**Orbital extrusion welder for the inside of large polyethylene pipe**

**Who needs it**
- Pipe fabricators and site contractors who join polyethylene pipe that a welder now has to lie in.
- Hand beads vary round the joint, and overhead work is slow and tiring.

**What it must do**
- Weld a full lap inside bores of 1,100 to 1,200 mm, up to 2% oval.
- Run at 0.2 m/min and lay a bead of 80 to 130 mm² over a prepared groove, from 4 or 5 mm welding rod.
- Follow the wall within ±3 mm without the operator's help.
- Let the bead be placed anywhere within 300 mm along the pipe without moving the machine.
- Carry 25 kg at the tool, welding head included.
- Stay where it is in the pipe when the power fails.
- Let the operator run and stop it while standing clear.

**Second extruder**
- It stands on the floor with its own supply, for test beads and small fittings.
- It lends its working parts when the machine's own extruder fails.

**Site**
- 400 V, three phases, 16 A, IEC 60309 connectors. The machine draws 4,600 W at most.
- Dusty, damp yards, 5 to 35 °C.
- The whole kit weighs 140 kg at most.

**Business**
- Ten a year.
- Works cost up to 15,000 euros, for a price near 30,000.
- The maker is a general machine builder with turning, milling, sheet-metal, welding and assembly shops. Outside suppliers cover castings, mouldings, printed parts, gears, heat treatment, plating, hydraulics and electrical gear.

**Design reasoning**

## What a lap asks of the machine

The machine works at every clock position, so its weight pulls in every direction. I take 98 kg for the robot, an estimate, which is 961 N. Polyethylene holds no magnet, so something else must keep the machine on the wall.

A lap of a 1,100 mm bore is 3.46 m, or 17 minutes at 0.2 m/min.

| Layout | At the brief's limits | Verdict |
|---|---|---|
| Carriage on one side of the wall | Nothing holds it from 3 o'clock upward | Out |
| Arm on a hub braced beside the joint | 25 kg at 0.35 m asks 25 × 9.81 × 0.35 = 86 N m, plus a slewing bearing and its own set of feet | Heavier, dearer |
| Carriage braced across the bore | Turns about the pipe's axis; the wall carries the weight | Chosen |

Four driven wheels press on one side of the bore and four free rollers on the other. The extruder works between the rollers.

## Bracing without crushing or dropping

Two hydraulic posts push the decks apart. With 32 mm pistons at 15 bar each gives 1.5 × 804 = 1,206 N.

At 3 o'clock the lower wheels and rollers stand on sloping wall. In a 1,200 mm bore their contacts lie 20.4° and 23.4° from the posts' line. The radial forces alone can carry 2,413 × (tan 20.4° + tan 23.4°) = 1,940 N, twice the weight.

Screw jacks would be simpler, but have a fixed length. A 2% oval bore of 1,200 mm has 24 mm between its axes. So each post's head holds a 25 mm plunger under nitrogen. From 15 bar the post can lengthen by about 33 mm, or shorten by 27 mm before a 30 bar relief valve opens. Lengthened by 24 mm it is down to about 10 bar, at which the two posts still carry about 1,300 N at 3 o'clock; with 25 kg at the tool the machine weighs 109 kg, or 1,069 N.

The posts stand 59 mm out at 1,100 mm and 167 mm at 1,200 mm, of 250 mm stroke. A hand pump plugs into a quick coupler and stays off the machine, which saves mass. A lever valve for each post then locks the oil in.

## Turning it

The drive lifts only the unbalance. With the centre of mass about 90 mm off the pipe's axis, that is 961 × 0.09 × 0.1 / 0.55 = 16 N m at the axle. Rolling adds 0.03 × 2 × 2,413 × 0.1 = 14 N m and the shoe's drag 3 N m, 33 N m in all. I estimate 71 N m in an oval bore at 30 bar, still to be tested.

- **Gearbox:** a size 50 worm box, 100:1, rated 80 N m. It locks itself, so it is also the brake.
- **Motor:** 60 W at 3,000 rpm is 0.19 N m. Through 24:1 and 100:1 at about 27% efficiency it gives 124 N m. The board's 3.1 A limit holds this to about 118 N m, which is over the box's rating and so for short peaks only. A jam would hold it there until the operator stepped in, and could overheat the motor's bridge. So after 3 s at the limit a timer on the board opens the stop circuit, and motor, extruder and air heater stay off until the start button is pressed. I estimate less than 1.5 s for a start or a reversal.
- **Speed:** up to 1.25 rpm on 200 mm wheels, or 0.79 m/min.
- **Second axle:** a chain and two equal sprockets weigh 1.0 kg. A second gearbox and motor would weigh 6 kg and cost far more.
- **Axles:** 20 mm C45. At 30 bar a lower wheel takes about 1,650 N at 3 o'clock, 57 mm outside its bearing: 95 N m, or about 150 MPa in bending at the keyseats. That is half the yield point of normalised C45, about 305 MPa; fatigue at the keyseats' notches is still to be calculated.

## Putting the bead where the joint is

The wall lies 51 mm below the rollers' plane at 1,100 mm, so the shoe must reach below the machine's feet. Rails of size 20 give 390 mm along the pipe, locked by a hand clamp. Two short upright rails and an M16 × 2 screw give 80 mm down and 20 mm up. The thread locks itself.

The last millimetres are left to the shoe. It floats 8 mm on the die under two springs, which press with 70 to 90 N. The handwheel sets it to mid-float.

The screw draws rod in by 16 mm a turn. With 4 mm rod, 12.6 × 16 × 150 rpm / 200 mm/min = 151 mm² of bead. At 65 rpm it is 65 mm², which is about what the shoe's hollow takes at the outlet with no groove under it. A heater of 2,300 W warms the seam ahead through a 34 mm slot, wider than the 28 mm bead.

The floor extruder uses the same screw, barrel, feed housing and drive. Two blowers heat its bare die and the work.

## Ten a year: steel, saw and laser

| Pieces | Material | Process | What it asks of the shape |
|---|---|---|---|
| Decks, slide, holder, cradle | S235 | sawn tube and angle, laser-cut plate, welded, painted | straight cuts, mitred at the upper frame; vents in short closed tubes |
| Barrels, heads, rods | S235, C45 | turned, honed; rods chromed | round sections |
| Glands, pistons, plungers | brass | turned | guide and seal seat in one set-up |
| Extruder screw, barrel, die | 42CrMo4 | turned | barrel and die screw in from below |
| Feed bush, knife | O1, hardened | turned, ground | plain faces to grind |
| Welding shoe | PTFE | milled | screws held in steel bars |
| Six guard parts | PA12 | sintered, painted | walls of 2 mm and more, no draft needed |
| Ducts | stainless 304 | bent tube | one bend |

Cost decides the guards. Six moulds at, say, 5,000 euros each would add 3,000 euros to every machine of the first year, a fifth of the cost aim. Sintering needs no tool.

Wheels, rollers, rails, pillow blocks, gearbox, hydraulic fittings, heaters, blowers and switchgear are bought.

## Leads on a machine that turns over

A sealed box at the rear holds breaker, contactor, controllers and drive board. Air heater, barrel heater and extruder drive each have their own phase, at 10, 3.5 and 4.8 A.

A black lead takes power to the head, and a grey one carries sensors, die heater and blower. Both have slack for the slide and the posts. Each hose runs from its valve to the head of its post. There is no slip ring: the mains and pendant leads wind up by a turn each lap, and the operator drives the machine back to unwind them.

## Building it and opening it again

1. Weld and paint the frames; fit rollers, rails and slide to the lower deck.
2. Build the extruder into the holder, hang it on the slide, close the guard and add the depth screw.
3. Bolt on the charged posts.
4. Build the upper deck with axles, gearbox, box and valves; lower it onto the posts and bolt across.
5. Fit hoses, wheels and leads; bleed and test.

For service the die, barrel, bush and screw come out downward, with the guard in place, once the machine is raised about 100 mm off the floor. Pins lock the posts for carrying.

## Check against the brief

| Target | Verdict |
|---|---|
| Bores 1,100 to 1,200 mm | Met for fit, 1,047 to 1,277 mm; a full welded lap is to be tested |
| 2% oval | To be tested; 27 mm of give against 24 mm |
| 0.2 m/min | Met: up to 0.79 m/min |
| Bead 80 to 130 mm² | Feed gives 65 to 151 mm² from 4 mm rod, and 80 to 130 mm² from 5 mm rod at 51 to 83 rpm; weld quality to be tested |
| Follow the wall ±3 mm | Met: ±4 mm |
| 300 mm along the pipe | Met: 390 mm |
| 25 kg at the tool | To be tested, with about 105 kg on a lower roller at 3 o'clock at 15 bar, and about 170 kg at 30 bar. That shares the weight evenly between wheels and rollers; if the harder rollers carry it all, each lower one takes 480 / (4 × sin 23.4°) = 302 N more, about 200 kg in all. Rollers rated 150 kg would be 50 kg short, so all four are rated 250 kg, on aluminium centres |
| Stays put without power | To be tested for leaks. The self-locking worm, rated 80 N m, holds the 16 N m of unbalance, and the shut valves hold the oil; but each post can lose only 27 cm³ before its plunger runs out, so the leak rate must be measured before release |
| Run and stopped from clear | Met: pendant on a 5 m lead, with a second stop on the box |
| Second extruder | Met for its own plug, at 8.3 A of 16 A, and shared working parts; its die has no shoe, so beads and fittings are to be tested |
| 400 V, 16 A, 4,600 W | Met for 16 A, with 10 A on the fullest phase. The power is right on its limit: 2,300 + 1,100 + 800 + 200 + 100 + 100 = 4,600 W at 230 V. Heater tolerance or a higher mains voltage would exceed it, so the heat controller must cap the air heater's power |
| Dust, damp, 5 to 35 °C | To be tested |
| 140 kg | To be weighed: 118 kg, estimated, which leaves 22 kg for the hand pump and the changes below |
| 15,000 euros | Not costed, so the parts list must be priced first; one gearbox, laser-cut steel, sintered guards and bought units serve it |

Trade-offs, and what must change:
- The valves sit ahead of the hoses, so a burst hose would release its post. The hose is rated 225 bar against 30, but it can also be cut or chafed: the valves must move to the posts' own ports, where room for them beside the head, and a reach to both levers from one end, have to be worked out.
- Nothing counts the lap or stops it at its end. A forgotten lap could tear the mains lead, so a tilt sensor, with a count of turns that outlasts a power cut, must stop travel, extruder and air heater just past either end of the lap, and leave only the way back free. The rail in the box is full, so the sensor's place has to be worked out, and so have the way to set its count to nought in each pipe and the way to block one direction alone.
- The machine carries no reel. A lap at 130 mm² takes 3,456 × 130 / 12.6 = 36 m of 4 mm rod, which must be led in from outside. A guide that lets it follow the turning head isn't in the model yet.
- The four 100 mm wheels on the post brackets touch nothing, so the machine is carried along the pipe, not rolled. At 98 kg it must go in by hoist and roll on these wheels, moved to the lower deck to reach below the rollers; how they draw back for welding has to be worked out.

The model that follows still has the old wheels and valve places, and neither a tilt sensor nor a guide for the rod outside the head. No machine goes into a pipe until all four are put right.

design.py (build123d, millimetres) builds the pieces and their assembly, and ends with product, the parts list, where each made piece names the folder of its shop programs. Its other words: bodies: what moves as one, the first standing still; joins: how the copies of a body hold; joints: a tree, each at 0 in the pose drawn; stops: copies that meet at the end of a range; couples: gears, screws, belts and cables; springs: their two ends; cables: drawn only; order: each copy with the way it comes from, and how far; show: about six seconds of the product at work; yearly: how many are made in a year; spec: the ratings, loads, sizes and flows of such a product; drives: what moves each axis; tools: tool points with their payload; unit: two parts of one bought reducer or screw. Part 1 of 6:

FILE: design.py
"""Orbital welding robot for the inside of large polyethylene pipe.

Two hydraulic posts press four driven wheels and four free rollers against opposite sides of the bore.
The wheels drive the machine round the joint, and the extruder between the rollers lays the bead.
Braced, it turns about the pipe's axis like a rotor in its bearing: the wall carries its weight, and the travel drive lifts only its unbalance.
X runs along the axles, Y along travel (front is -Y), Z along the posts.
"""

import math
from functools import cache

from build123d import *


# ---- Standard parts
CLEAR = {3: 3.4, 4: 4.5, 5: 5.5, 6: 6.6, 8: 9, 10: 11}  # clearance holes
PITCH = {3: 0.5, 4: 0.7, 5: 0.8, 6: 1, 8: 1.25, 10: 1.5, 16: 2}
HEXAGON = {4: (7, 2.8, 3.2), 5: (8, 3.5, 4.7), 6: (10, 4, 5.2), 8: (13, 5.3, 6.8), 10: (16, 6.4, 8.4)}  # flats, head, nut
CAP_HEAD = {3: (5.5, 2.5), 4: (7, 3), 5: (8.5, 4), 6: (10, 5), 8: (13, 6)}  # diameter, key
PAN_HEAD = {2.9: (5.5, 2.4), 3: (5.6, 2.4), 3.5: (6.6, 2.9), 4: (8, 3.1), 6: (12, 4.6)}  # diameter, height
WASHER = {6: (6.4, 12, 1.6), 8: (8.4, 16, 1.6), 10: (10.5, 20, 2)}  # bore, outside, thickness
THIN_WASHER, THICK_WASHER = WASHER[8][2], WASHER[10][2]
PORT, PORT_PITCH, PORT_DEEP = 13.16, 1.337, 10  # ISO 228 G1/4
SEAL_BORE, SEAL_WEB, SEAL_D, SEAL_T, SEAL_LIP = 13.74, 16.2, 20.57, 2.03, 0.3  # bonded seal G1/4
KEY, KEY_DEEP, KEY_TOP = 6, 3.5, 12.8  # DIN 6885 on a 20 mm shaft
SLEEVE_D, SLEEVE_PLAY = {8: 13, 10: 16}, 0.5  # a sleeve takes the pull of each bolt that crosses a tube
LUG_H, LOCK_WASHER_H = 0.8, 0.5  # of an M4 earth point
LEAD_IN, WELD_VENT, END_TAP, OIL_BORE = 0.8, 3, 12, 6

# ---- Side beams of the lower deck
TUBE, TUBE_WALL, TUBE_R = 25, 2, 3
BEAM_X = 328.5
BEAM_OUT = BEAM_X + TUBE / 2
ROLLER_D, ROLLER_W, ROLLER_RIM, ROLLER_Y = 80, 32, 62, 222
SILL_L, SILL_Z = 490, ROLLER_D / 2
POCKET_L, POCKET_W, POCKET_H, POCKET_WALL, POCKET_R, POCKET_TILT = 100, 50, 40, 4, 8, 14
PACKER_L, PACKER_T = 60, 8
ROLLER_X = BEAM_OUT + PACKER_T + POCKET_W / 2
BRIDGE_L, BRIDGE_BOLT_Y = 200, 46
STOOL_H, STOOL_Y = 65, 80
SILL_TOP = SILL_Z + TUBE / 2
FOOT_Z, FOOT_T = SILL_TOP + 2 * TUBE + STOOL_H, 8
FOOT_IN, FOOT_WIDE, FOOT_NOSE = 313, 60, 22
FOOT_EARTH = (-25, 28)  # from the post's axis
BOSS_D, BOSS_L, BOSS_BOLT = 36, 55, 12.5  # the cross bolt stands this far above the boss's end

# ---- Profile rails, size 20, with flanged blocks
RAIL_L, RAIL_Y, RAIL_Z = 656, 150, 155
RAIL_W, RAIL_H, RAIL_WAIST, RAIL_PITCH, RAIL_SINK = 20, 17.5, 14.6, 60, 8.5
RAIL_SCREW_X = (4 * RAIL_PITCH, 5 * RAIL_PITCH)
STOP_H, STOP_T = 11, 1.6  # the stop washer's axis above the rail's seat; its thickness
BLOCK_H, BLOCK_GAP, BLOCK_W, BLOCK_BODY, BLOCK_FLANGE = 30, 4.6, 63, 42, 10
BLOCK_L, BLOCK_STEEL, BLOCK_SEAL, BLOCK_ALONG, BLOCK_ACROSS = 77.5, 50.5, 4, 40, 53
PAD_L, PAD_W, PAD_T = 110, 30, 6
RAIL_POST_H = RAIL_Z - PAD_T - SILL_TOP

# ---- Cross slide; its X sizes count from the tool's axis
SLIDE_X, SLIDE_Z = 10, RAIL_Z + BLOCK_H
BLOCK_X = 78
ANGLE, ANGLE_T = 35, 4
SLIDE_IN, SLIDE_L, SLIDE_END = 75, 380, 155
SLIDE_TOP = SLIDE_Z + ANGLE_T
NOTCH_W, NOTCH_X, NOTCH_R = 26, 88.5, 7  # lets the upright rail down through the side angle
UPRIGHT_X, UPRIGHT_W, UPRIGHT_LEG, UPRIGHT_H, UPRIGHT_T = 100, 100, 20, 109, 3
SOLE_L, SOLE_W, SOLE_T, SOLE_BOLT_Y = 150, 21, 4, 63
SOLE_X = SLIDE_IN + ANGLE - SOLE_W / 2
CLAMP_X, CLAMP_L, CLAMP_W, CLAMP_H, CLAMP_SCREWS, CLAMP_TAP = 136, 26, 60, 30, (16, 20), 10
CLAMP_PLATE = (88, 152, 70)  # from, to, width
GIB_L, GIB_H, GIB_T, GIB_DIMPLE, DOG_D = 24, 13, 4, 1.5, 8.2  # brass shoe under the lever's stud
GIB_PIN_D, GIB_PIN_L, GIB_PIN_X, GIB_PLAY = 3, 16, 8.5, 0.5  # it slides on two pins, which keep it in
LEVER_L, LEVER_STUD, LEVER_HUB, LEVER_HIGH = 63, 25, 18.5, 26

# ---- Tool holder and depth screw
DEPTH_DOWN, DEPTH_UP = 80, 20
GUIDE_Z = 261  # middle of the upright blocks
GUIDE_X = UPRIGHT_X - UPRIGHT_T - BLOCK_H
GUIDE_L = BLOCK_L + DEPTH_DOWN + DEPTH_UP
GUIDE_MID = GUIDE_Z + (DEPTH_DOWN - DEPTH_UP) / 2
HOLDER_Z, HOLDER_ANGLE, HOLDER_T, HOLDER_FRONT, HOLDER_REAR = 363, 40, 6, -148, 75
HOLDER_LEG, HOLDER_LOW, HOLDER_NOTCH = 22, 196, (26, 6)
WING_X, WING_FRONT, WING_REAR = 98, -150, -79
DECK_Z = HOLDER_Z + HOLDER_T
SCREW_Y, SCREW_D, JOURNAL_D, JOURNAL_L = -214, 16, 12, 15.5
LUG_BOLT_X, LUG_BOLT_Y, LUG_HALF, LUG_T = 22, -177, 33, 6
FLANGE_BOLT_X, FLANGE_EAR, FLANGE_H = 24, 6, 16  # KFL001
SCREW_SEAT = SLIDE_TOP - 2
NUT_D, NUT_L, NUT_SPIGOT, NUT_SCREW_X = 40, 14, 22, 15.5
HANDWHEEL_Z, HANDWHEEL_D, HANDWHEEL_RIM, HANDWHEEL_HUB, HANDWHEEL_HUB_L = 562, 82, 13, 24, 20
HANDWHEEL_PIN, HANDWHEEL_TURN = 5, -23
SCREW_Z = SCREW_SEAT - JOURNAL_L
SCREW_L = HANDWHEEL_Z + HANDWHEEL_HUB_L - SCREW_Z

# ---- Welding head; heights above the floor, Y from the barrel
SHOE_Z, SHOE, PIPE_R = 8, (40, 56, 18), 550  # its sole is cut to the pipe's radius
BEAD_R, BEAD_H, BEAD_FROM, SHOE_SCREWS = 30, 3.5, -8, (30, 30)
SHOE_BAR_D, SHOE_BAR_Z, SHOE_PLAY = 8, 10, 0.1  # the shoe's screws go into two steel bars that lie across it
DISC_SPRING = (8, 4.2, 0.4, 0.5)  # DIN 2093 A8: outside, bore, thickness, height as fitted (0.6 free); one under each of those screws follows the PTFE's creep
SHOE_BASE, SHOE_FLOAT, SHOE_ROD_X, SHOE_SINK = (68, 45, 20), 8, 27, 10  # the base slides on the die's nose and on two shoulder screws
SHOE_ROD_D, SHOE_ROD_L, SHOE_ROD_HEAD, SHOE_ROD_THREAD, SHOE_ROD_NECK = 6, 80, (10, 4.5), 9.5, 2.4  # ISO 7379
SHOE_WIRE, SHOE_SPRING_D, SHOE_COILS, SHOE_SPRING_FREE = 1.2, 9.6, 24, 98  # the two springs press the shoe on with 70 to 90 N
SHOE_COLLAR, SHOE_COLLAR_PLAY = (68, 44, 10), 0.4  # it is turned until the shoe points along the joint, and then set
SHOE_BASE_Z = SHOE_Z + SHOE[2]
SHOE_SPRING_Z, SHOE_COLLAR_Z = SHOE_BASE_Z + SHOE_BASE[2], SHOE_BASE_Z + SHOE_SINK + SHOE_ROD_L
DIE_Z, DIE_D, DIE_NOSE, DIE_THREAD, DIE_THREAD_L, MELT_D = 35, 26, 20, 24, 14, 8
DIE_TIP_D, DIE_TIP_L, WEEP_D, WEEP_Z = 12, 15, 4, 3  # the tip slides in the shoe's straight bore, so the melt has no face to push on and the base's guide stays dry
DIE_NOSE_L = SHOE_SPRING_Z + SHOE_FLOAT - DIE_Z
BARREL_Z, BARREL_D, BARREL_BORE, BARREL_SPIGOT, BARREL_TOP = 145, 40, 20, 38, 394
BARREL_PILOT, BARREL_RELIEF, BARREL_SPANNER_Z = 10, 4, 328  # it is screwed into the feed housing from below, M40, and the melt's drag tightens it
CHAMBER_D, CHAMBER_L, CHAMBER_CONE = 33, 8, 20  # the knife runs in the barrel's mouth, and a cone leads its cuttings into the flights
FINE = 1.5  # pitch of the barrel's, the die's and the gland's threads
FEED_D, FEED_TOP, FEED_BOLT, FEED_WEB = 80, 484, 23, 7
THRUST_D, THRUST_H, THRUST_Z = 35, 10, 445  # 51104
DIE_BORE, DIE_LAND, DIE_CONE = 12, 36, 3
CHOKE_Z, CHOKE_L, CHOKE_D = 335, 26, 28  # a neck in the barrel keeps its heat from the rod inlet
SPANNER_D, SPANNER_DEEP = 4, 3  # holes for a hook spanner
# The rod lies in a groove of the feed bush. A four-start thread on the screw bites 0.7 into 4 mm rod and 1.7 into 5 mm rod,
# and draws it in by one lead a turn with five teeth at a time; a knife under the bush cuts it into lengths of 8 mm
BUSH_L, BUSH_PLAY, BUSH_LIFT, ROD_GROOVE_W, ROD_GROOVE_R = 44, 0.2, 3, 6, 15.2  # the bush is lifted to the screw's collar while the knife is pressed in
BUSH_PIN_D, BUSH_PIN_L, BUSH_PIN_DOWN = 4, 24, 5  # a pin in the housing turns the groove to the inlet
INTAKE_D, INTAKE_ROOT, INTAKE_FLOOR, INTAKE_STARTS, INTAKE_Z, INTAKE_L = 24, 20.2, 1.4, 4, 398, 32  # 60 degrees between the flanks
KNIFE_D, KNIFE_L, KNIFE_BLADE, KNIFE_RELIEF, KNIFE_GAP, KNIFE_TIGHT = 6, 31, 4.5, 20, 0.3, 0.03
INLET_R, INLET_Z, INLET_D, INLET_LEAN = 13.2, 423, 5.5, 40  # where the rod's way meets the groove
ROD_GUIDE_D, ROD_GUIDE_L, ROD_GUIDE_SEAT, ROD_GUIDE_MOUTH, TOMMY_D = 12, 55, 33, (10, 4), 3  # a tube leads the rod through the guard
ROD_GUIDE_THREAD, ROD_GUIDE_THREAD_L = 10, 8
FLIGHT_D, FLIGHT_LEAD, FLIGHT_GAP, CHANNEL_Z = 19.9, 16, 11.5, 4.5
METER_ROOT, FEED_ROOT, ZONE_TURNS = 17.5, 10, (3, 7, 3)  # the core tapers between them, 3 to 1; turns of metering, melting and feed zone
FLIGHT_Z, COLLAR_D, TANG_D, TANG_L = 163, 32, 14, 26
NECK_D, NECK_Z = 53, THRUST_Z + THRUST_H + FEED_WEB  # the drive's collar
BAND_Z, BAND_L, BAND_SCREWS, BAND_T, BAND_LUG = 150, 170, (25, 145), 4, 7
DIE_BAND_Z, DIE_BAND_L, DIE_BAND_SCREWS = 60, 54, (27,)
AIR_Y, AIR_D, AIR_Z, BLOWER_D, BLOWER_TOP, AIR_BOLT_X = -96, 36, 215, 66, 468, 27
AIR_SPIGOT_L, AIR_THREAD, AIR_THREAD_L, AIR_BOX = 40, 30, 12, (18, 22, 30)
GROMMETS, GROMMET_D, DECK_EARTH = [(0, -52), (24, -55), (-24, -55)], 18, (-44, -72)
DUCT_D, DUCT_WALL, DUCT_R, DUCT_BEND, DUCT_IN, DUCT_DROP, DUCT_RUN = 16, 1, 48, 22, 15, 55, 96
NOZZLE_L, NOZZLE_GRIP, NOZZLE_SLOT, NOZZLE_T, NOZZLE_BOSS = 50, 14, (34, 6), 0.6, 5  # its jet is wider than the bead
MOTOR_Y, MOTOR_D, MOTOR_Z, GEAR_CASE_Y, GEAR_CASE_L = -26, 86, 555, -18, 104
SHELL_Z, SHELL_TOP, SHELL_WALL, SHOULDER_Z = 412, 675, 3, 577
SHELL_FRONT, SHELL_REAR, SHELL_HALF, SHELL_NOSE, SHELL_KNEE = -143, 65, 59, 42, -45
TOWER_FRONT, TOWER_REAR, TOWER_HALF = -77, 61, 55
ROOF = [(-150, 486), (-98, 550), (-5, SHOULDER_Z)]  # the sloping deck over the blower
FASCIA_T, COLLAR_H, LIP_H, LIP_T, HOOD_OUT, HOOD_FRONT, FLANK_SCREWS_Y = 2.5, 13, 14, 7, 2.4, 24, (10, -28)
CAP_TOP, GRIP_TOP, GRIP_HALF = 740, 845, 16
BASE_SCREWS = [(x, y) for x in (-42, 42) for y in (-52, 40)]
SEAM_X, SEAM_LOW, SEAM_NOSE, SEAM_MID, SEAM_HIGH = 6, SHELL_Z + LIP_H / 2, 485, 568, SHELL_TOP - LIP_H / 2
SEAM_STRAP = (20, 9, 3)  # behind the middle pair of screws
LEAD_Y, LEAD_Z, LEAD_BOSS_D, LEAD_GLAND_D, LEAD_D = -116, 551, 36, 20, 11  # the mains lead, H07BQ-F 5G1.5, and its boss on the fascia
ROCKER_AT, KEYPAD_AT, KEYPAD, HORN_SCREW_Y, HORN_SCREW_Z = (33, -84), (-34, -86), (16, 20, 1.2), -64, 551
TONGUE_W, TONGUE_T, TONGUE_EDGE, HORN_LUG_W, LEAD_SEAT_T = 22, 7, 4.5, 9, 3  # a tongue at its nose and a lug under each horn carry the lead's pull into the shells
STRIP_POLES, STRIP_PITCH, STRIP_W, STRIP_H, STRIP_BODY, STRIP_AXIS = 5, 10, 19, 15.5, 7.4, 3.9  # terminal strip, 4 mm2
STRIP_TUBE, STRIP_BORE, STRIP_HEAD, STRIP_SCREW_Y, STRIP_FIX_X = 5.4, 3.5, 4.8, 4.8, 15
STRIP_Y, STRIP_Z, STRIP_BEAM, STRIP_LEG, STRIP_LEG_X = -70, 505, (5, 22), (7, 12), 47.5  # it is screwed to a bridge on the shell base
PLUG_X, PLUG_Z, PLUG_SCREW = 8, 510, 46
SCREW_BOSS_D, SCREW_BOSS_L, INSERT_HOLE, INSERT_L = 8, 8, 4, 3

# ---- Posts: single-acting cylinders, rod down
POST_X, STROKE = 382, 250
CYLINDER_D, CYLINDER_BORE, CYLINDER_Z, CYLINDER_L = 40, 32, 205, 432
ROD_D, ROD_SPIGOT, ROD_THREAD, ROD_THREAD_L = 25, 20, 16, 18
HEAD_Z, HEAD_SPIGOT, STUB_L, PORT_Z, OIL_WAY = CYLINDER_Z + CYLINDER_L, 10, 77, 657, 18
PISTON_L, CUP_D, CUP_L, RETAINER_D, RETAINER_T, RETAINER_TAP = 40, 22, 8, 30, 3, 13
PISTON_Z = HEAD_Z - HEAD_SPIGOT - RETAINER_T - CUP_L - PISTON_L
GLAND_HEAD, GLAND_IN, GLAND_THREAD, GLAND_THREAD_L, WIPER_D, WIPER_L = 12, 30, 36, 16, 33, 5
PILOT_D, PILOT_L, CONE_L = 34, 36, 4  # the seal's lips, 33.2 across, clear the thread and are closed by a 14 degree cone
SKIRT_L, SKIRT_BORE, LOCK_Z, LOCK_HOLE = 16, 33.6, 184.5, 6.1  # a pin through the gland's skirt and the rod locks the post for carrying
LOCK_D, LOCK_GRIP, LOCK_TIP, LOCK_SHOULDER, LOCK_HANDLE = 6, 40, 7, (10, 2), (32, 12, 13)
STOP_TUBE_D, STOP_SPIGOT, STOP_SPIGOT_L = 30, 28, 8
SPIGOT_BORE = 25.3  # the stop tube is pressed on and closes the gland's spigot, so that is bored clear of the rod
STOP_TUBE_L = PISTON_Z - STROKE - CYLINDER_Z - GLAND_IN
VENT_D, VENT_Z, SPANNER_Z, LIP = 2, 33, 7, 0.35
# Each head holds a gas spring: nitrogen at 9 bar between a plunger and a cap. Braced at 15 bar, the shut post can lengthen 33 mm,
# or shorten 27 mm before it reaches 30 bar; a bore that is 3% oval asks for 24 to 31 mm
PLUNGER_Z, PLUNGER_D, PLUNGER_L, PLUNGER_CUP, PLUNGER_TRAVEL = 666, 25, 20, (16, 14), 140
O_RING, O_RING_CORD, O_RING_ROOT, O_RING_GROOVE = 20, 3, 20.2, 4
CAP_BORE, CAP_L, CAP_SPIGOT, CAP_RING_Z, CAP_PIN_Z, CAP_PIN_D, CAP_PIN_L = 26.5, 22, 13, 5, 16.5, 4, 30
CHARGE_Y, CHARGE_DEEP, CHARGE_L, CHARGE_WAY = 6.5, 13, 7, 2  # the filling valve sits low in an M6 port, which also takes the charging hose
CAP_Z = PLUNGER_Z + PLUNGER_L + PLUNGER_TRAVEL
RELIEF_HEAD, RELIEF_L, SPILL_D, SPILL_DEEP = (13, 6), 14, 3, 24  # a valve in each piston holds the seal's retainer, and spills to the rod side at 30 bar
PORT_BOSS_D, PORT_BOSS_L, PORT_SEAT = 22, 24, 16
STRAP_Z, STRAP_W, STRAP_T, STRAP_R, STRAP_GAP, STRAP_HALF, STRAP_BOLT_Y = 247, 25, 5, 6, 3, 68, 39
HANDLE_D, HANDLE_Y, HANDLE_R, HANDLE_OUT = 12, 57, 20, 59
TRAY_W, TRAY_H, TRAY_LEG, TRAY_T, TRAY_Z, TRAY_X = 90, 140, 30, 2, 262, -8
MAGNET_D, MAGNET_H, MAGNET_Z, U_BOLT_Z, U_BOLT_X, SADDLE_L = 32, 7, (20, 57, 94), 125, 23, 36

# ---- Upper frame and post brackets
FRAME, FRAME_X, FRAME_Y, FRAME_Z = 30, 336, 257, 807  # tube; centre lines
FRAME_TOP, FRAME_LOW, FRAME_OUT = FRAME_Z + FRAME / 2, FRAME_Z - FRAME / 2, FRAME_X + FRAME / 2
SHELF_W, SHELF_L, SHELF_T, SHELF_BOLT_Y = 41, 150, 8, 60
BACK_T, BACK_TOP, BACK_HALF = 6, 884, 45
SOCKET_D, SOCKET_Z, SOCKET_L, SOCKET_BOLT_Z, STUB_BOLT_Z = 50, 808, 147, 941, 855
CHEEK_T, CHEEK_OUT, CHEEK_LOW, TIE_H, TIE_T, STEADY_Z = 8, 418, 703, 45, 8, 735
CASTER_D, CASTER_W, CASTER_RIM, CASTER_HUB, CASTER_X, CASTER_Z = 100, 34, 80, 44, 360, 727
CHEEK_Y = SOCKET_D / 2 + CHEEK_T

# ---- Axles and travel drive
CHAIN_PITCH, CHAIN_LINKS, CHAIN_ROLLER, CHAIN_PLATE, CHAIN_X = 12.7, 68, 8.51, 11.8, -298  # ISO 606 08B-1
TEETH, TOOTH_W, SPROCKET_D, SPROCKET_HUB, SPROCKET_L = 13, 7.2, 58, 37, 28
PITCH_R = CHAIN_PITCH / 2 / math.sin(math.pi / TEETH)
AXLE_Y = (CHAIN_LINKS - TEETH) * CHAIN_PITCH / 4
PILLOW_H, PILLOW_L, PILLOW_W, PILLOW_BOLTS, PILLOW_FOOT, PILLOW_R, PILLOW_BODY = 33.3, 127, 38, 95, 14, 32, 21  # UCP204
INSERT_D, INSERT_W, RING_D, RING_SHORT, RING_LONG, GRUB_AT = 47, 17, 28.2, 12.7, 18.3, 14
AXLE_D, AXLE_Z = 20, FRAME_TOP + PILLOW_H
WHEEL_D, WHEEL_W, WHEEL_RIM, WHEEL_DISH, WHEEL_HUB, WHEEL_HUB_L, WHEEL_MID = 200, 50, 138, 118, 54, 66, 39
WHEEL_X = FRAME_X + RING_LONG  # the hub's inner face
TREAD_LINE_X, TREAD_LINE = 10, 0.8  # two fine grooves round each tyre
WHEEL_PLAY = 0.3  # the end discs seat on the axle, not on the hubs
AXLE_L, AXLE_TAP = 2 * (WHEEL_X + WHEEL_HUB_L + WHEEL_PLAY), 20
END_DISC_D, END_DISC_T, END_WASHER = 44, 4, (8.4, 24, 2)
GEARBOX_X, GEARBOX_W, GEARBOX_D, GEARBOX_PCD, WORM_Y, WORM_RATIO = 265, 66, 98, 80, -50, 100
INPUT_Z, INPUT_D, INPUT_PCD = -78, 86, 70
GEAR_HEAD_H, TRAVEL_MOTOR_D, TRAVEL_MOTOR_L, TRAVEL_MOTOR_Y = 22, 84, 122, 10
AXLE_KEYS = [(-390, 32), (390, 32), (-309, 20)]  # place, length
DRIVE_KEY = (GEARBOX_X, 32)
ARM_T, ARM_EYE, ARM_EYE_R, ARM_LUG_T, ARM_LUG_W = 5, (-88, -19), 20, 6, 30
ARM_X = GEARBOX_X + GEARBOX_W / 2
ARM_EARTH = (0, -26)  # from the lug's bolt
ARM_SPACER_D, ARM_SPACER_WALL = 20, 5
ARM_SPACER_L = FRAME_X - FRAME / 2 - ARM_LUG_T - ARM_X - ARM_T
GUARD_W, GUARD_L, GUARD_H, GUARD_T, GUARD_Z, GUARD_FLAP, GUARD_NOTCH = 43, 430, 43, 2, 808, 36, 13

# ---- Oil line under the front tube
OIL_Y, OIL_Z, TEE_X, TEE_L, TEE_W = -256, 735, 284, 34, 22
HANGER_W, HANGER_T = 22, 6
NIPPLE_L, VALVE_L, VALVE_W, COUPLER_L, HOSE_END_L, HOSE_D, HOSE_GRIP, ELBOW_L = 24, 69, 35, 63, 56, 12, 24, 52
ELBOW_X = POST_X - PORT_SEAT - PORT_BOSS_L - ELBOW_L
HOSE_CLAMP_X, HOSE_CLAMP, HOSE_CLAMP_SCREW, WELD_PAD_T = -240, (30, 36, 28), 11, 8
FRAME_TIES = [(112, -FRAME_Y), (175, -FRAME_Y), (183, -FRAME_Y), (-34, FRAME_Y)]
AXLE_TIES, POST_TIES = (147, 153, 200), (413, 558)

# ---- Control box; its own Y points to the front
BOX_X, BOX_Y, BOX_L, BOX_W, BOX_H, BOX_T, BOX_R = -80, 276, 400, 200, 120, 1.5, 4
STAY_W, STAY_T, BOX_BOLT_X, BOX_BOLT_Y = 40, 6, 179, 80
BOX_Z = FRAME_LOW - STAY_T
BOX_STEP, LID_H = 100, 17
RIM_IN, RIM_CORNER, GASKET_W, GASKET_T, GASKET_SQUEEZE, LID_SCREW_IN = 7, 10, 5, 4.5, 1.5, 6.5
CHASSIS_L, CHASSIS_W, CHASSIS_T = 376, 176, 4
CHASSIS_Z = BOX_T + HEXAGON[6][2]  # below the box's top
DIN_L, DIN_X, DIN_Y, DIN_W, DIN_H, DIN_SCREW_X, PILLAR_H = 356, -2, 28, 35, 7.5, 165, 30  # EN 60715 TH35, on pillars so that the wires pass under it
BOARD_L, BOARD_W, BOARD_T, BOARD_HOLES, BOARD_AT, STANDOFF_H = 80, 44, 1.6, (70, 34), (100, -64), 10
BOARD_R, BOARD_HOLE, BOARD_PLUGS = 2, 3.2, {"supply": (26, 16), "stop": (16, 16), "motor": (6, 16), "direction": (-9, 16), "knob": (-23, 16)}  # pin 1 of each
EARTH_BAR_AT, EARTH_BAR, EARTH_BAR_SCREW, EARTH_WAYS, EARTH_PITCH = (-55, -72), (96, 9, 8), 42, 8, 9
GLAND_AT = [(1, 10, 25), (1, -25, 25), (1, -25, 65), (-1, 65, 50)]  # end, across, below the top
CONNECTOR_AT, CONNECTOR_W, CONNECTOR_L, CONNECTOR_SCREW = [(62, 30), (62, 72)], 27, 44, 17.5  # on the right end: to the head, to the pendant
OUTLET_AT, OUTLET_L, INLET_L = (-45, 50), 120, 42  # the outlet is on the left end
CEE_FLANGE, CEE_SCREWS, CEE_HOLE, CEE_BACK = 75, 60, 56, 22  # IEC 60309, 16 A, 5 poles
CLIP_X, CLIP_H = (-114, 100), 63  # on the front wall
# The lid carries the mains inlet and the flap over breaker and controllers; the pendant is stowed on it
INLET_AT, LID_EARTH, BOX_EARTH, PENDANT_AT = (-130, -54), (-55, -60), (20, 45), (80, -52)
STOP_AT, HOOK_AT, HOOK = (-158, 70), (110, 72), (48, 11, 8, 55)  # on the rear wall: the stop button, and a hook for the pendant's lead (magnet, its height, rod, reach)
WINDOW_FRAME, WINDOW_SCREWS, WINDOW_WALL, FLAP, FLAP_HINGE = (200, 70, 6), (190, 58), 2.5, (182, 56, 12), (33, 9)
PENDANT, PENDANT_MAGNET, PENDANT_MAGNET_X = (200, 80, 55), (25, 7), 70  # in use it is held in the hand, outside the frame, or rests in the tray
PENDANT_KEYS = {"Pendant stop": (-74, 0), "Start button": (-32, -19), "Extruder button": (-32, 19), "Direction switch": (8, -19), "Speed knob": (48, -19), "Extruder knob": (8, 19)}
DISPLAY, DISPLAY_AT = (48, 28, 3), (60, 19)  # the three temperatures are read and set here

# ---- Second extruder in its cradle; X from its nozzle
SPARE_AT, SPARE_TURN, SPARE_Z = (625, 12), -7, 125
CRADLE_T, CRADLE_FRONT, CRADLE_HOOP, CRADLE_RAIL_Y = 6, 105, 605, 48
HOOP_HALF, HOOP_H, HOOP_BAND, HOOP_CORNER = 175, 285, 32, 45
FAN_X, FAN_Y, FAN_Z, FAN_L, FAN_W, FAN_H = 10, 84, 200, 130, 100, 96
FAN_GRILLE_L, FAN_TUBE_L, FAN_TUBE_DROP, FAN_MOUTH_D, FAN_MOUTH_L = 60, 150, 12, 37, 10  # the heater lies inside the pierced guard
SPOUT_D, SPOUT_IN, SPOUT_START, SPOUT_R, SPOUT_BEND, SPOUT_RUN = 25, 20, 50, 75, 19, 205  # a duct takes each blower's air along the bare die to the joint
SPOUT_HOLE, LAGGING_D, LAGGING_FROM, LAGGING_RUN, LAGGING_TIGHT = 29, 45, 22, 135, 0.7  # the tape is wound on taut
DIE_SENSOR_X, DIE_SENSOR_W = 70, 8  # on the part of the die that warms last
CRADLE_FOOT_X, CRADLE_FOOT, CRADLE_WINDOW = 475, (130, 55, 145), (60, 70, 8)
CRADLE_EARTH = (-45, 60)  # on the bulkhead
SPLITTER, SPLITTER_Y, SPLITTER_SCREW_X = (120, 80, 70), 25, 45  # the distribution box on the far foot
CRADLE_PIN_X, CRADLE_PIN_D, CRADLE_PIN_L = 195, 10, 85
PLUG_AT, PLUG_TURN, PLUG_R = (1205, -480), -17, 34

LOW = (Align.CENTER, Align.CENTER, Align.MIN)
HIGH = (Align.CENTER, Align.CENTER, Align.MAX)
WAYS = {"+X": Rot(0, 90, 0), "-X": Rot(0, -90, 0), "+Y": Rot(-90, 0, 0), "-Y": Rot(90, 0, 0), "+Z": Rot(0, 0, 0), "-Z": Rot(180, 0, 0)}


def at(x, y, z, way="+Z", turn=0):
    """A place whose own Z points the given way."""
    return Pos(x, y, z) * WAYS[way] * Rot(0, 0, turn)


def grid(*sizes):
    """The four corners of a rectangle about the origin."""
    return [(i * sizes[0] / 2, j * sizes[1] / 2) for i in (-1, 1) for j in (-1, 1)]


def circle_of(diameter, count, start=0):
    return [(diameter / 2 * math.cos(a), diameter / 2 * math.sin(a)) for a in (math.radians(start + 360 * k / count) for k in range(count))]


def section(points):
    """Half the section of a round piece, from (radius, height) points."""
    with BuildSketch(Plane.XZ) as half:
        Polygon(*points, align=None)
    return half.sketch.faces()[0]


def outline(corners, plane=Plane.XY):
    """A face from corners (x, y) or (x, y, radius)."""
    with BuildSketch(plane) as sketch:
        Polygon(*[c[:2] for c in corners], align=None)
        for corner in corners:
            if len(corner) > 2:
                fillet(sketch.vertices().sort_by_distance(corner[:2])[0], corner[2])
    return sketch.sketch.faces()[0]


def hole(d, depth):
    """A drilled hole with its point, down from z = 0."""
    with BuildPart() as drill:
        revolve(section([(0, 0), (d / 2, 0), (d / 2, -depth), (0, -depth - 0.3 * d)]), Axis.Z)
    return drill.part


def tapped(d, depth, pitch=None):
    """A blind thread down from z = 0, with the tap drill's hole below it."""
    pitch = pitch or PITCH[d]
    core, floor = round(d - pitch, 1), depth + 2 * pitch
    with BuildPart() as tap:
        revolve(section([(0, 0), (d / 2, 0), (d / 2, -depth), (core / 2, -depth), (core / 2, -floor), (0, -floor - 0.3 * core)]), Axis.Z)
    return tap.part


# ======== Standard parts


def shank(d, length, point=0.12):
    return section([(0, 0), (d / 2, 0), (d / 2, point * d - length), (d / 2 - point * d, -length), (0, -length)])


def hexagon(flats, height):
    with BuildPart() as prism:
        with BuildSketch():
            RegularPolygon(flats / 2, 6, major_radius=False)
        extrude(amount=height)
        r, c = flats / 2, 0.06 * flats
        revolve(section([(0, 0), (r - 0.1, 0), (1.2 * r, 1.2 * c), (1.2 * r, height - 1.2 * c), (r - 0.1, height), (0, height)]), Axis.Z, mode=Mode.INTERSECT)
    return prism.part


@cache
def make_hex_bolt(d, length):
    with BuildPart() as bolt:
        add(hexagon(*HEXAGON[d][:2]))
        revolve(shank(d, length), Axis.Z)
    return bolt.part


@cache
def make_cap_screw(d, length):
    head, key = CAP_HEAD[d]
    with BuildPart() as screw:
        Cylinder(head / 2, d, align=LOW)
        chamfer(screw.edges().sort_by(Axis.Z)[-1], 0.08 * d)
        revolve(shank(d, length), Axis.Z)
        with BuildSketch(Plane.XY.offset(d)):
            RegularPolygon(key / 2, 6, major_radius=False)
        extrude(amount=-0.55 * d, mode=Mode.SUBTRACT)
    return screw.part


@cache
def make_pan_screw(d, length, point=0.12):
    head, height = PAN_HEAD[d]
    with BuildPart() as screw:
        Cylinder(head / 2, height, align=LOW)
        fillet(screw.edges().sort_by(Axis.Z)[-1], 0.55 * height)
        revolve(shank(d, length, point), Axis.Z)
        with Locations(at(0, 0, height), at(0, 0, height, turn=90)):
            Box(0.5 * head, 0.12 * head, height, mode=Mode.SUBTRACT)
    return screw.part


@cache
def make_set_screw(d, length):
    with BuildPart() as screw:
        revolve(shank(d, length), Axis.Z)
        with BuildSketch():
            RegularPolygon(d / 4, 6, major_radius=False)
        extrude(amount=-d / 2, mode=Mode.SUBTRACT)
    return screw.part


@cache
def make_nut(d, nylon=False):
    flats, _, height = HEXAGON[d]
    with BuildPart() as nut:
        add(hexagon(flats, height))
        if nylon:
            with Locations((0, 0, height)):
                Cone(0.47 * flats, 0.4 * flats, 0.3 * d, align=LOW)
        Cylinder(d / 2, 4 * d, mode=Mode.SUBTRACT)
    return nut.part


@cache
def make_ring(bore, outside, height):
    """Washers, sleeves and the like."""
    with BuildPart() as ring:
        Cylinder(outside / 2, height, align=LOW)
        Cylinder(bore / 2, height, align=LOW, mode=Mode.SUBTRACT)
    return ring.part


def make_spring_pin(d, length):
    return make_ring(0.6 * d, d, length)


def make_coil_spring(outside, wire, length):
    return make_ring(outside - 2 * wire, outside, length)


@cache
def make_insert():
    """Heat-set, M3."""
    with BuildPart() as insert:
        Cylinder(INSERT_HOLE / 2, INSERT_L, align=HIGH)
        Hole(1.5)
    return insert.part


@cache
def make_ring_terminal():
    """M4; its crimp barrel lies along X."""
    with BuildPart() as lug:
        Cylinder(4, LUG_H, align=LOW)
        Box(10, 4, LUG_H, align=(Align.MIN, Align.CENTER, Align.MIN))
        Hole(2.15)
        with Locations(at(7, 0, 2.5, "+X")):
            Cylinder(2.5, 7, align=LOW)
            Cylinder(1.55, 7, align=LOW, mode=Mode.SUBTRACT)
    return lug.part


def make_washer(d):
    return make_ring(*WASHER[d])


@cache
def make_ball_bearing(bore, outside, width):
    step = (outside - bore) / 8
    r0, r1 = bore / 2, outside / 2
    with BuildPart() as bearing:
        revolve(section([(r0, 0), (r0 + step, 0), (r0 + step, 0.5), (r1 - step, 0.5), (r1 - step, 0), (r1, 0), (r1, width), (r1 - step, width),
                         (r1 - step, width - 0.5), (r0 + step, width - 0.5), (r0 + step, width), (r0, width)]), Axis.Z)
    return bearing.part


@cache
def make_key(width, length):
    with BuildPart() as key:
        with BuildSketch():
            SlotOverall(length, width)
        extrude(amount=width)
    return key.part


@cache
def make_tie(size, wire, corner=0):
    """A turn of wire or a cable tie round a bar, with its twist or head."""
    with BuildPart() as tie:
        with BuildSketch():
            with Locations((0, size / 2 + 2 * wire)):
                Rectangle(2 * wire, 3 * wire)
            for grow, mode in ((wire, Mode.ADD), (0, Mode.SUBTRACT)):
                if corner:
                    RectangleRounded(size + 2 * grow, size + 2 * grow, corner + grow, mode=mode)
                else:
                    Circle(size / 2 + grow, mode=mode)
        extrude(amount=wire, both=True)
    return tie.part


# ======== Stock sections, drawn along Y about their middle


def square_tube(side, length):
    with BuildPart() as tube:
        with BuildSketch(Plane.XZ):
            RectangleRounded(side, side, TUBE_R)
            RectangleRounded(side - 2 * TUBE_WALL, side - 2 * TUBE_WALL, TUBE_R - TUBE_WALL, mode=Mode.SUBTRACT)
        extrude(amount=length / 2, both=True)
    return tube.part


def sleeve_seat(side, bolt):
    """The wide hole that lets a sleeve through a tube's top wall."""
    with BuildPart() as seat:
        with Locations((0, 0, side / 2)):
            Cylinder((SLEEVE_D[bolt] + SLEEVE_PLAY) / 2, 2 * TUBE_WALL, align=HIGH)
    return seat.part


def sleeve(side, bolt):
    return make_ring(CLEAR[bolt], SLEEVE_D[bolt], side - TUBE_WALL)


def spanner_holes(d, z):
    """Two holes for a hook spanner, in a round of diameter d."""
    return [at(s * d / 2, 0, z, way) * hole(SPANNER_D, SPANNER_DEEP) for s, way in ((1, "+X"), (-1, "-X"))]


def angle_bar(leg, length, t):
    """Its heel lies on the axis, its legs along +X and +Z."""
    with BuildPart() as bar:
        extrude(outline([(0, 0), (leg, 0), (leg, t), (t, t), (t, leg), (0, leg)], Plane.XZ), amount=length / 2, both=True)
    return bar.part


def plate(corners, thickness, holes=()):
    """A flat piece from z = 0 up, with through holes (x, y, d)."""
    with BuildPart() as flat:
        extrude(outline(corners), amount=thickness, dir=(0, 0, 1))
        for x, y, d in holes:
            with Locations((x, y, thickness)):
                Hole(d / 2)
    return flat.part


def rectangle(length, width, radius=0):
    return [(x, y, radius) if radius else (x, y) for x, y in [(-length / 2, -width / 2), (length / 2, -width / 2), (length / 2, width / 2), (-length / 2, width / 2)]]


def channel(width, leg, length, t):
    """Sheet bent to a U along Y, inside radius t: the web lies on z = 0."""
    h = width / 2
    with BuildPart() as bent:
        extrude(outline([(-h, leg), (-h, 0, 2 * t), (h, 0, 2 * t), (h, leg), (h - t, leg), (h - t, t, t), (t - h, t, t), (t - h, leg)], Plane.XZ), amount=length / 2, both=True)
    return bent.part


def flange(span, height, t):
    """A wall bent up from a sheet on z = 0, inside radius t: its outside lies on x = 0, its span along Y."""
    with BuildPart() as wall:
        with BuildSketch(Plane.XZ):
            with Locations((-2 * t, 2 * t)):
                Circle(2 * t)
                Circle(t, mode=Mode.SUBTRACT)
                Rectangle(2 * t, 2 * t, align=(Align.MIN, Align.MAX), mode=Mode.INTERSECT)
            with Locations((0, 2 * t)):
                Rectangle(t, height - 2 * t, align=(Align.MAX, Align.MIN))
        extrude(amount=span / 2, both=True)
    return wall.part


# ======== Lower deck


def make_sill():
    with BuildPart() as sill:
        add(square_tube(TUBE, SILL_L))
        with Locations(*[at(0, y, 0) for y in (-BRIDGE_BOLT_Y, BRIDGE_BOLT_Y)], *[at(0, y, 0, "+X") for y in (-ROLLER_Y, ROLLER_Y)]):
            Hole(CLEAR[8] / 2)
        with Locations(*[at(0, y, 0, "-Z") for y in (-BRIDGE_BOLT_Y, BRIDGE_BOLT_Y)]):
            add(sleeve_seat(TUBE, 8), mode=Mode.SUBTRACT)
    return sill.part


def make_bridge_tube():
    with BuildPart() as tube:
        add(square_tube(TUBE, BRIDGE_L))
        with Locations((0, -BRIDGE_BOLT_Y, 0), (0, BRIDGE_BOLT_Y, 0)):
            Hole(CLEAR[8] / 2)
            add(sleeve_seat(TUBE, 8), mode=Mode.SUBTRACT)
    return tube.part


def make_beam_sleeve():
    return sleeve(TUBE, 8)


def vented_tube(length):
    with BuildPart() as tube:
        add(square_tube(TUBE, length))
        with Locations((0, 0, TUBE / 2)):
            Hole(WELD_VENT / 2, depth=2 * TUBE_WALL)  # vents the closed tube while it is welded
    return tube.part


def make_stool():
    return vented_tube(STOOL_H)


def make_rail_post():
    return vented_tube(RAIL_POST_H)


def make_rail_pad():
    return plate(rectangle(PAD_L, PAD_W, 2), PAD_T, [(x - BEAM_OUT + PAD_L / 2, 0, 5) for x in RAIL_SCREW_X])


def make_packer():
    return plate(rectangle(PACKER_L, TUBE - 2 * TUBE_R), PACKER_T, [(0, 0, 8)])


def make_roller_pocket():
    with BuildPart() as pocket:
        with BuildSketch():
            RectangleRounded(POCKET_W, POCKET_L, POCKET_R)
            RectangleRounded(POCKET_W - 2 * POCKET_WALL, POCKET_L - 2 * POCKET_WALL, POCKET_R - POCKET_WALL, mode=Mode.SUBTRACT)
        extrude(amount=POCKET_H / 2, both=True)
        with Locations(at(0, 0, 0, "+X")):
            Hole(CLEAR[8] / 2)
    return pocket.part


def tyre(diameter, rim, width, edge):
    with BuildPart() as tread:
        Cylinder(diameter / 2, width)
        fillet(tread.edges().filter_by(GeomType.CIRCLE), edge)
        Hole(rim / 2)
    return tread.part


def wheel_centre(rim, width, bore, hub, hub_length):
    """A dished centre with a seat for a bearing at each end of its hub."""
    half = [(bore / 2, 0), (bore / 2, hub_length / 2 - 7), (bore / 2 + 3, hub_length / 2 - 7), (bore / 2 + 3, hub_length / 2), (hub / 2, hub_length / 2),
            (hub / 2 + 1, 3), (rim / 2 - 6, 3), (rim / 2 - 4, width / 2), (rim / 2, width / 2), (rim / 2, 0)]
    with BuildPart() as centre:
        revolve(section(half), Axis.Z)
        mirror(about=Plane.XY)
    return centre.part


def wheel_bearings(length, hub_length):
    """Two 608 bearings on their spacer, as they sit in a wheel."""
    half = [(4.1, 0), (6, 0), (6, hub_length / 2 - 6.9), (10.95, hub_length / 2 - 6.9), (10.95, hub_length / 2), (6, hub_length / 2), (6, length / 2), (4.1, length / 2)]
    with BuildPart() as bearings:
        revolve(section(half), Axis.Z)
        mirror(about=Plane.XY)
    return bearings.part


def make_roller_tread():
    return tyre(ROLLER_D, ROLLER_RIM, ROLLER_W, 3)


def make_roller_centre():
    return wheel_centre(ROLLER_RIM, ROLLER_W, 16, 30, ROLLER_W + 2)

def make_roller_bearings():
    return wheel_bearings(POCKET_W - 2 * POCKET_WALL, ROLLER_W + 2)


def make_foot_plate():
    """Drawn about the post's axis."""
    inner, knee = FOOT_IN - POST_X, BEAM_OUT - POST_X
    corners = [(inner, -FOOT_WIDE, 6), (knee, -FOOT_WIDE, 6), (FOOT_NOSE, -FOOT_NOSE, 12), (FOOT_NOSE, FOOT_NOSE, 12), (knee, FOOT_WIDE, 6), (inner, FOOT_WIDE, 6)]
    return plate(corners, FOOT_T, [(0, 0, ROD_SPIGOT + 0.5), (*FOOT_EARTH, 4), *[(BEAM_X - POST_X, y, CLEAR[8]) for y in (-BRIDGE_BOLT_Y, BRIDGE_BOLT_Y)]])


def make_foot_boss():
    with BuildPart() as boss:
        add(make_ring(ROD_SPIGOT, BOSS_D, BOSS_L))
        with Locations(at(0, 0, BOSS_BOLT, "+Y")):
            Hole(CLEAR[8] / 2)
    return boss.part


def rail_profile(length, play=0.0):
    w, n, h = RAIL_W / 2 + play, RAIL_WAIST / 2 + play, RAIL_H
    half = [(w, -play), (w, 0.45 * h), (n, 0.58 * h), (n, 0.68 * h), (w, 0.8 * h), (w, 0.95 * h + play), (w - 0.05 * h, h + play)]
    with BuildPart() as bar:
        extrude(outline(half + [(-y, z) for y, z in reversed(half)], Plane.YZ), amount=length / 2, both=True)
    return bar.part


def make_rail(length):
    with BuildPart() as rail:
        add(rail_profile(length))
        with Locations((0, 0, RAIL_H)):
            with GridLocations(RAIL_PITCH, 1, int(length // RAIL_PITCH) + 1, 1):
                CounterBoreHole(3, 4.75, RAIL_SINK)
        with Locations(at(length / 2, 0, STOP_H, "+X"), at(-length / 2, 0, STOP_H, "-X")):
            Cylinder(3, 12, align=HIGH, mode=Mode.SUBTRACT)  # M6 for the end stop
    return rail.part


def make_stop_washer():
    return make_ring(WASHER[6][0], 18, STOP_T)


RETURN_WAYS = [at(0, y, 13, "+X") for y in (-16, 16)]  # where the balls run back


@cache
def make_block():
    with BuildPart() as block:
        with Locations((0, 0, BLOCK_H)):
            Box(BLOCK_STEEL, BLOCK_BODY, BLOCK_H - BLOCK_GAP, align=HIGH)
            Box(BLOCK_STEEL, BLOCK_W, BLOCK_FLANGE, align=HIGH)
            with GridLocations(BLOCK_ALONG, BLOCK_ACROSS, 2, 2):
                Hole(3)
        with Locations(*RETURN_WAYS):
            Hole(3)
        add(rail_profile(BLOCK_L, 0.05), mode=Mode.SUBTRACT)
    return block.part


@cache
def make_block_caps():
    """The two end caps with their return tubes."""
    with BuildPart() as caps:
        with Locations((0, 0, BLOCK_GAP)):
            Box(BLOCK_L - 2 * BLOCK_SEAL, BLOCK_BODY - 1, BLOCK_H - BLOCK_GAP - 1.5, align=LOW)
            Box(BLOCK_STEEL, BLOCK_BODY, BLOCK_H, align=LOW, mode=Mode.SUBTRACT)
        with Locations(*RETURN_WAYS):
            Cylinder(3, BLOCK_STEEL)
        add(rail_profile(BLOCK_L, 0.15), mode=Mode.SUBTRACT)
    return caps.part


@cache
def make_block_seals():
    """The two end wipers with the strips under the block."""
    with BuildPart() as seals:
        with Locations((0, 0, BLOCK_GAP - 1)):
            Box(BLOCK_L, BLOCK_BODY - 1, BLOCK_H - BLOCK_GAP - 0.5, align=LOW)
        with Locations((0, 0, BLOCK_GAP)):
            Box(BLOCK_L - 2 * BLOCK_SEAL, BLOCK_BODY, BLOCK_H, align=LOW, mode=Mode.SUBTRACT)
        add(rail_profile(BLOCK_L, 0.15), mode=Mode.SUBTRACT)
    return seals.part


# ======== Cross slide

BLOCK_HOLES_Y = [s * RAIL_Y + d for s in (-1, 1) for d in (-BLOCK_ACROSS / 2, BLOCK_ACROSS / 2)]
SIDE_ANGLE_HOLES = [(BLOCK_X + BLOCK_ALONG / 2 - SLIDE_IN, y, CLEAR[6]) for y in BLOCK_HOLES_Y] + [(SOLE_X - SLIDE_IN, y, CLEAR[6]) for y in (-SOLE_BOLT_Y, SOLE_BOLT_Y)]
END_ANGLE_HOLES = [hole for s in (-1, 1) for hole in ((BLOCK_HOLES_Y[-1] - SLIDE_END, s * (BLOCK_X - BLOCK_ALONG / 2), CLEAR[6]), (-LUG_BOLT_Y - SLIDE_END, s * LUG_BOLT_X, CLEAR[8]))]
HOLDER_ANGLE_HOLES = [(HOLDER_FRONT - LUG_BOLT_Y, s * LUG_BOLT_X, CLEAR[8]) for s in (-1, 1)]


def drilled_angle(leg, length, holes, t=ANGLE_T):
    with BuildPart() as bar:
        add(angle_bar(leg, length, t))
        for x, y, d in holes:
            with Locations((x, y, t)):
                Hole(d / 2)
    return bar.part


def make_side_angle():
    with BuildPart() as bar:
        add(drilled_angle(ANGLE, SLIDE_L, SIDE_ANGLE_HOLES))
        with BuildSketch():
            RectangleRounded(2 * (NOTCH_X - SLIDE_IN), NOTCH_W, NOTCH_R)
        extrude(amount=ANGLE, mode=Mode.SUBTRACT)
    return bar.part


def make_end_angle():
    return drilled_angle(ANGLE, 2 * SLIDE_IN, END_ANGLE_HOLES)


UPRIGHT_Z = SLIDE_TOP + SOLE_T + UPRIGHT_H / 2
UPRIGHT_HOLES = [(x, y + GUIDE_Z - UPRIGHT_Z) for x, y in grid(BLOCK_ACROSS, BLOCK_ALONG)]


def make_upright():
    with BuildPart() as upright:
        add(channel(UPRIGHT_W, UPRIGHT_LEG, UPRIGHT_H, UPRIGHT_T))
        with Locations(*UPRIGHT_HOLES):
            Hole(CLEAR[6] / 2)
    return upright.part


def make_upright_sole():
    return plate(rectangle(SOLE_W, SOLE_L, 2), SOLE_T, [(0, y, CLEAR[6]) for y in (-SOLE_BOLT_Y, SOLE_BOLT_Y)])


def make_clamp_plate():
    """Drawn about the clamp's middle."""
    x0, x1, half = CLAMP_PLATE[0] - CLAMP_X, CLAMP_PLATE[1] - CLAMP_X, CLAMP_PLATE[2] / 2
    holes = [(x, y, CLEAR[5]) for x, y in grid(*CLAMP_SCREWS)] + [(BLOCK_X + BLOCK_ALONG / 2 - CLAMP_X, s * BLOCK_ACROSS / 2, CLEAR[6]) for s in (-1, 1)]
    return plate([(x0, -half, 2), (x1, -half, 2), (x1, half, 2), (x0, half, 2)], SOLE_T, holes)


CLAMP_SLOT = (-RAIL_W / 2 - GIB_T - GIB_PLAY, RAIL_W / 2 + 0.05, RAIL_Z + RAIL_H + 0.5 - SLIDE_TOP)  # from, to, floor
CLAMP_STUD_Z = RAIL_Z + STOP_H - SLIDE_TOP


def make_rail_clamp():
    """Its top face lies on z = 0."""
    y0, y1, floor = CLAMP_SLOT
    with BuildPart() as clamp:
        Box(CLAMP_L, CLAMP_W, CLAMP_H, align=HIGH)
        with Locations((0, (y0 + y1) / 2, floor)):
            Box(CLAMP_L, y1 - y0, CLAMP_H, align=HIGH, mode=Mode.SUBTRACT)
        with Locations(*grid(*CLAMP_SCREWS)):
            add(tapped(5, CLAMP_TAP), mode=Mode.SUBTRACT)
        with Locations(at(0, -CLAMP_W / 2, CLAMP_STUD_Z, "-Y")):
            Cylinder(4, CLAMP_W / 2, align=HIGH, mode=Mode.SUBTRACT)
            with Locations((-GIB_PIN_X, 0), (GIB_PIN_X, 0)):
                Cylinder(GIB_PIN_D / 2, CLAMP_W / 2, align=HIGH, mode=Mode.SUBTRACT)
    return clamp.part


def make_clamp_gib():
    with BuildPart() as gib:
        Box(GIB_L, GIB_H, GIB_T, align=LOW)
        with Locations((0, 0, GIB_T)):
            Cylinder(DOG_D / 2, GIB_DIMPLE, align=HIGH, mode=Mode.SUBTRACT)
        with Locations((-GIB_PIN_X, 0), (GIB_PIN_X, 0)):
            Hole(CLEAR[GIB_PIN_D] / 2)
    return gib.part


def make_clamp_lever():
    hub, high = LEVER_HUB, LEVER_HIGH
    with BuildPart() as lever:
        for x, z, w, h in [(0, 0.7 * high, 11, 9), (0.3 * LEVER_L, 0.86 * high, 10, 8), (0.65 * LEVER_L, 1.2 * high, 11, 8), (LEVER_L, 1.35 * high, 12, 7)]:
            with BuildSketch(Plane((x, 0, z), x_dir=(0, 1, 0), z_dir=(1, 0, 0))):
                Ellipse(w / 2, h / 2)
        loft()
        revolve(section([(0, 0), (6.5, 0), (6.5, 6), (hub / 2, 6), (hub / 2 - 1, high - 2), (hub / 2 - 3, high), (0, high)]), Axis.Z)
        revolve(shank(8, LEVER_STUD), Axis.Z)
    return lever.part


def screw_lug(holes):
    """Drawn about the depth screw's axis."""
    back = LUG_BOLT_Y + 14 - SCREW_Y
    corners = [(-LUG_HALF, back, 3), (-LUG_HALF, -7, 3), (-12, -21, 3), (12, -21, 3), (LUG_HALF, -7, 3), (LUG_HALF, back, 3)]
    return plate(corners, LUG_T, [*holes, *[(x, LUG_BOLT_Y - SCREW_Y, CLEAR[8]) for x in (-LUG_BOLT_X, LUG_BOLT_X)]])


def make_bearing_lug():
    return screw_lug([(0, 0, SCREW_D + 2), (-FLANGE_BOLT_X, 0, CLEAR[6]), (FLANGE_BOLT_X, 0, CLEAR[6])])


def make_nut_lug():
    return screw_lug([(0, 0, NUT_SPIGOT + 0.5), (-NUT_SCREW_X, 0, 4), (NUT_SCREW_X, 0, 4)])


def make_flange_bearing_housing():
    with BuildPart() as housing:
        extrude(outline([(-42, 0, 6), (0, -21, 18), (42, 0, 6), (0, 21, 18)]), amount=FLANGE_EAR, dir=(0, 0, 1))
        Cylinder(17, FLANGE_H - 3, align=LOW)
        Hole(9.05)
        with Locations((-FLANGE_BOLT_X, 0), (FLANGE_BOLT_X, 0)):
            Hole(3.5)
    return housing.part


def make_flange_bearing_ring():
    return make_ring(JOURNAL_D, 18, FLANGE_H)


def depth_screw_profile():
    j, r, c = JOURNAL_D / 2 - 0.01, SCREW_D / 2, LEAD_IN
    top = SCREW_L - HANDWHEEL_HUB_L
    return [(j - c, 0), (j, c), (j, JOURNAL_L), (r - 1, JOURNAL_L), (r, JOURNAL_L + 1), (r, top - 1), (r - 1, top), (j, top), (j, SCREW_L - c), (j - c, SCREW_L)]


def make_depth_screw():
    with BuildPart() as screw:
        revolve(section([(0, 0), *depth_screw_profile(), (0, SCREW_L)]), Axis.Z)
        with Locations(at(0, 0, 0, "-Z")):
            add(tapped(6, END_TAP), mode=Mode.SUBTRACT)
        with Locations(at(0, 0, SCREW_L - HANDWHEEL_HUB_L + HANDWHEEL_PIN, "+Y")):
            Hole(2)
    return screw.part


def depth_nut_profile():
    s, r, c = NUT_SPIGOT / 2, NUT_D / 2, 0.5
    return [(r, 0), (r, NUT_L), (s, NUT_L), (s, NUT_L + LUG_T - c), (s - c, NUT_L + LUG_T)]


def make_depth_nut():
    with BuildPart() as nut:
        revolve(section([(SCREW_D / 2, 0), *depth_nut_profile(), (SCREW_D / 2, NUT_L + LUG_T)]), Axis.Z)
        with Locations((-NUT_SCREW_X, 0), (NUT_SCREW_X, 0)):
            Hole(CLEAR[4] / 2)
    return nut.part


def make_handwheel():
    """DIN 950, with its crank grip."""
    r, z = (HANDWHEEL_D - HANDWHEEL_RIM) / 2, HANDWHEEL_HUB_L - 2
    with BuildPart() as wheel:
        with BuildSketch(Plane.XZ):
            with Locations((r, z)):
                RectangleRounded(HANDWHEEL_RIM, HANDWHEEL_RIM, 0.45 * HANDWHEEL_RIM)
        revolve(axis=Axis.Z)
        Cylinder(HANDWHEEL_HUB / 2, HANDWHEEL_HUB_L, align=LOW)
        with Locations(*[Rot(0, 0, turn) * Pos(8, 0, z - 5) * Rot(0, 80, 0) for turn in (60, 180, 300)]):
            Cone(5.5, 4, r - 8, align=LOW)
        with Locations(Rot(0, 0, 60) * Pos(r, 0, z)):
            add(revolve(section([(0, 0), (4.5, 0), (4.5, 11), (6.5, 22), (6.5, 49), (4.5, 52), (0, 52)]), Axis.Z, mode=Mode.PRIVATE))
        Hole(JOURNAL_D / 2)
        with Locations(at(0, 0, HANDWHEEL_PIN, "+Y")):
            Cylinder(2, HANDWHEEL_HUB + 2, mode=Mode.SUBTRACT)
    return wheel.part


# ======== Tool holder

HOLDER_HALF = GUIDE_X - HOLDER_T
GUIDE_SCREWS = [GUIDE_MID + k * RAIL_PITCH for k in (-1, 0, 1)]


def make_holder_side():
    """X is the robot's Y; drawn from the holder's underside."""
    low = HOLDER_LOW - HOLDER_Z
    corners = [(HOLDER_FRONT, 0), (-HOLDER_LEG - 45, 0), (-HOLDER_LEG, -60), (-HOLDER_LEG, low, 4), (HOLDER_LEG, low, 4), (HOLDER_LEG, -60), (HOLDER_LEG + 45, 0),
               (HOLDER_REAR, 0), (HOLDER_REAR, HOLDER_ANGLE), (HOLDER_FRONT, HOLDER_ANGLE)]
    return plate(corners, HOLDER_T, [(0, z - HOLDER_Z, 5) for z in GUIDE_SCREWS])


def make_holder_angle():
    with BuildPart() as bar:
        add(drilled_angle(HOLDER_ANGLE, 2 * GUIDE_X, HOLDER_ANGLE_HOLES, HOLDER_T))
        with Locations((0, 0, HOLDER_ANGLE)):
            Box(2 * HOLDER_T, *HOLDER_NOTCH, align=HIGH, mode=Mode.SUBTRACT)
    return bar.part


def make_holder_back():
    return plate(rectangle(2 * GUIDE_X, HOLDER_ANGLE), HOLDER_T)


def make_holder_wing():
    return plate([(0, HOLDER_FRONT - HOLDER_ANGLE), (WING_X - GUIDE_X, WING_FRONT, 3), (WING_X - GUIDE_X, WING_REAR, 3), (0, WING_REAR)], ANGLE_T)


def make_grommet():
    with BuildPart() as grommet:
        r = GROMMET_D / 2
        revolve(section([(r - 3, -1.5), (r + 1.5, -1.5), (r + 1.5, 0), (r, 0), (r, HOLDER_T), (r + 1.5, HOLDER_T), (r + 1.5, HOLDER_T + 1.5), (r - 3, HOLDER_T + 1.5)]), Axis.Z)
    return grommet.part


def make_holder_deck():
    corners = [(-HOLDER_HALF, HOLDER_FRONT), (HOLDER_HALF, HOLDER_FRONT), (HOLDER_HALF, HOLDER_REAR), (-HOLDER_HALF, HOLDER_REAR)]
    holes = [(0, 0, BARREL_D + 2), (0, AIR_Y, AIR_D + 2), *[(x, y, GROMMET_D) for x, y in GROMMETS], *[(x, y, CLEAR[6]) for x, y in grid(2 * FEED_BOLT, 2 * FEED_BOLT)],
             *[(x, y, 4) for x, y in (*BASE_SCREWS, DECK_EARTH)], *[(x, AIR_Y, CLEAR[5]) for x in (-AIR_BOLT_X, AIR_BOLT_X)]]
    return plate(corners, HOLDER_T, holes)


# ======== Welding head

FEED_L = FEED_TOP - DECK_Z
BARREL_L = BARREL_TOP - BARREL_Z
NECK_SCREW_Z = (NECK_Z + FEED_TOP) / 2
BUSH_TOP, KNIFE_Z = BARREL_TOP + BUSH_L, BARREL_TOP - KNIFE_GAP
FEED_THREAD_L = BARREL_TOP - BARREL_PILOT - DECK_Z
INLET = Pos(INLET_R, 0, INLET_Z) * Rot(0, INLET_LEAN, 0)  # its Z points out along the rod's way
ROD_GUIDE = INLET * Pos(0, 0, ROD_GUIDE_SEAT)


def rod_way(d, start=-8):
    with BuildPart() as way:
        with Locations(INLET * Pos(0, 0, start)):
            Cylinder(d / 2, 100, align=LOW)
    return way.part
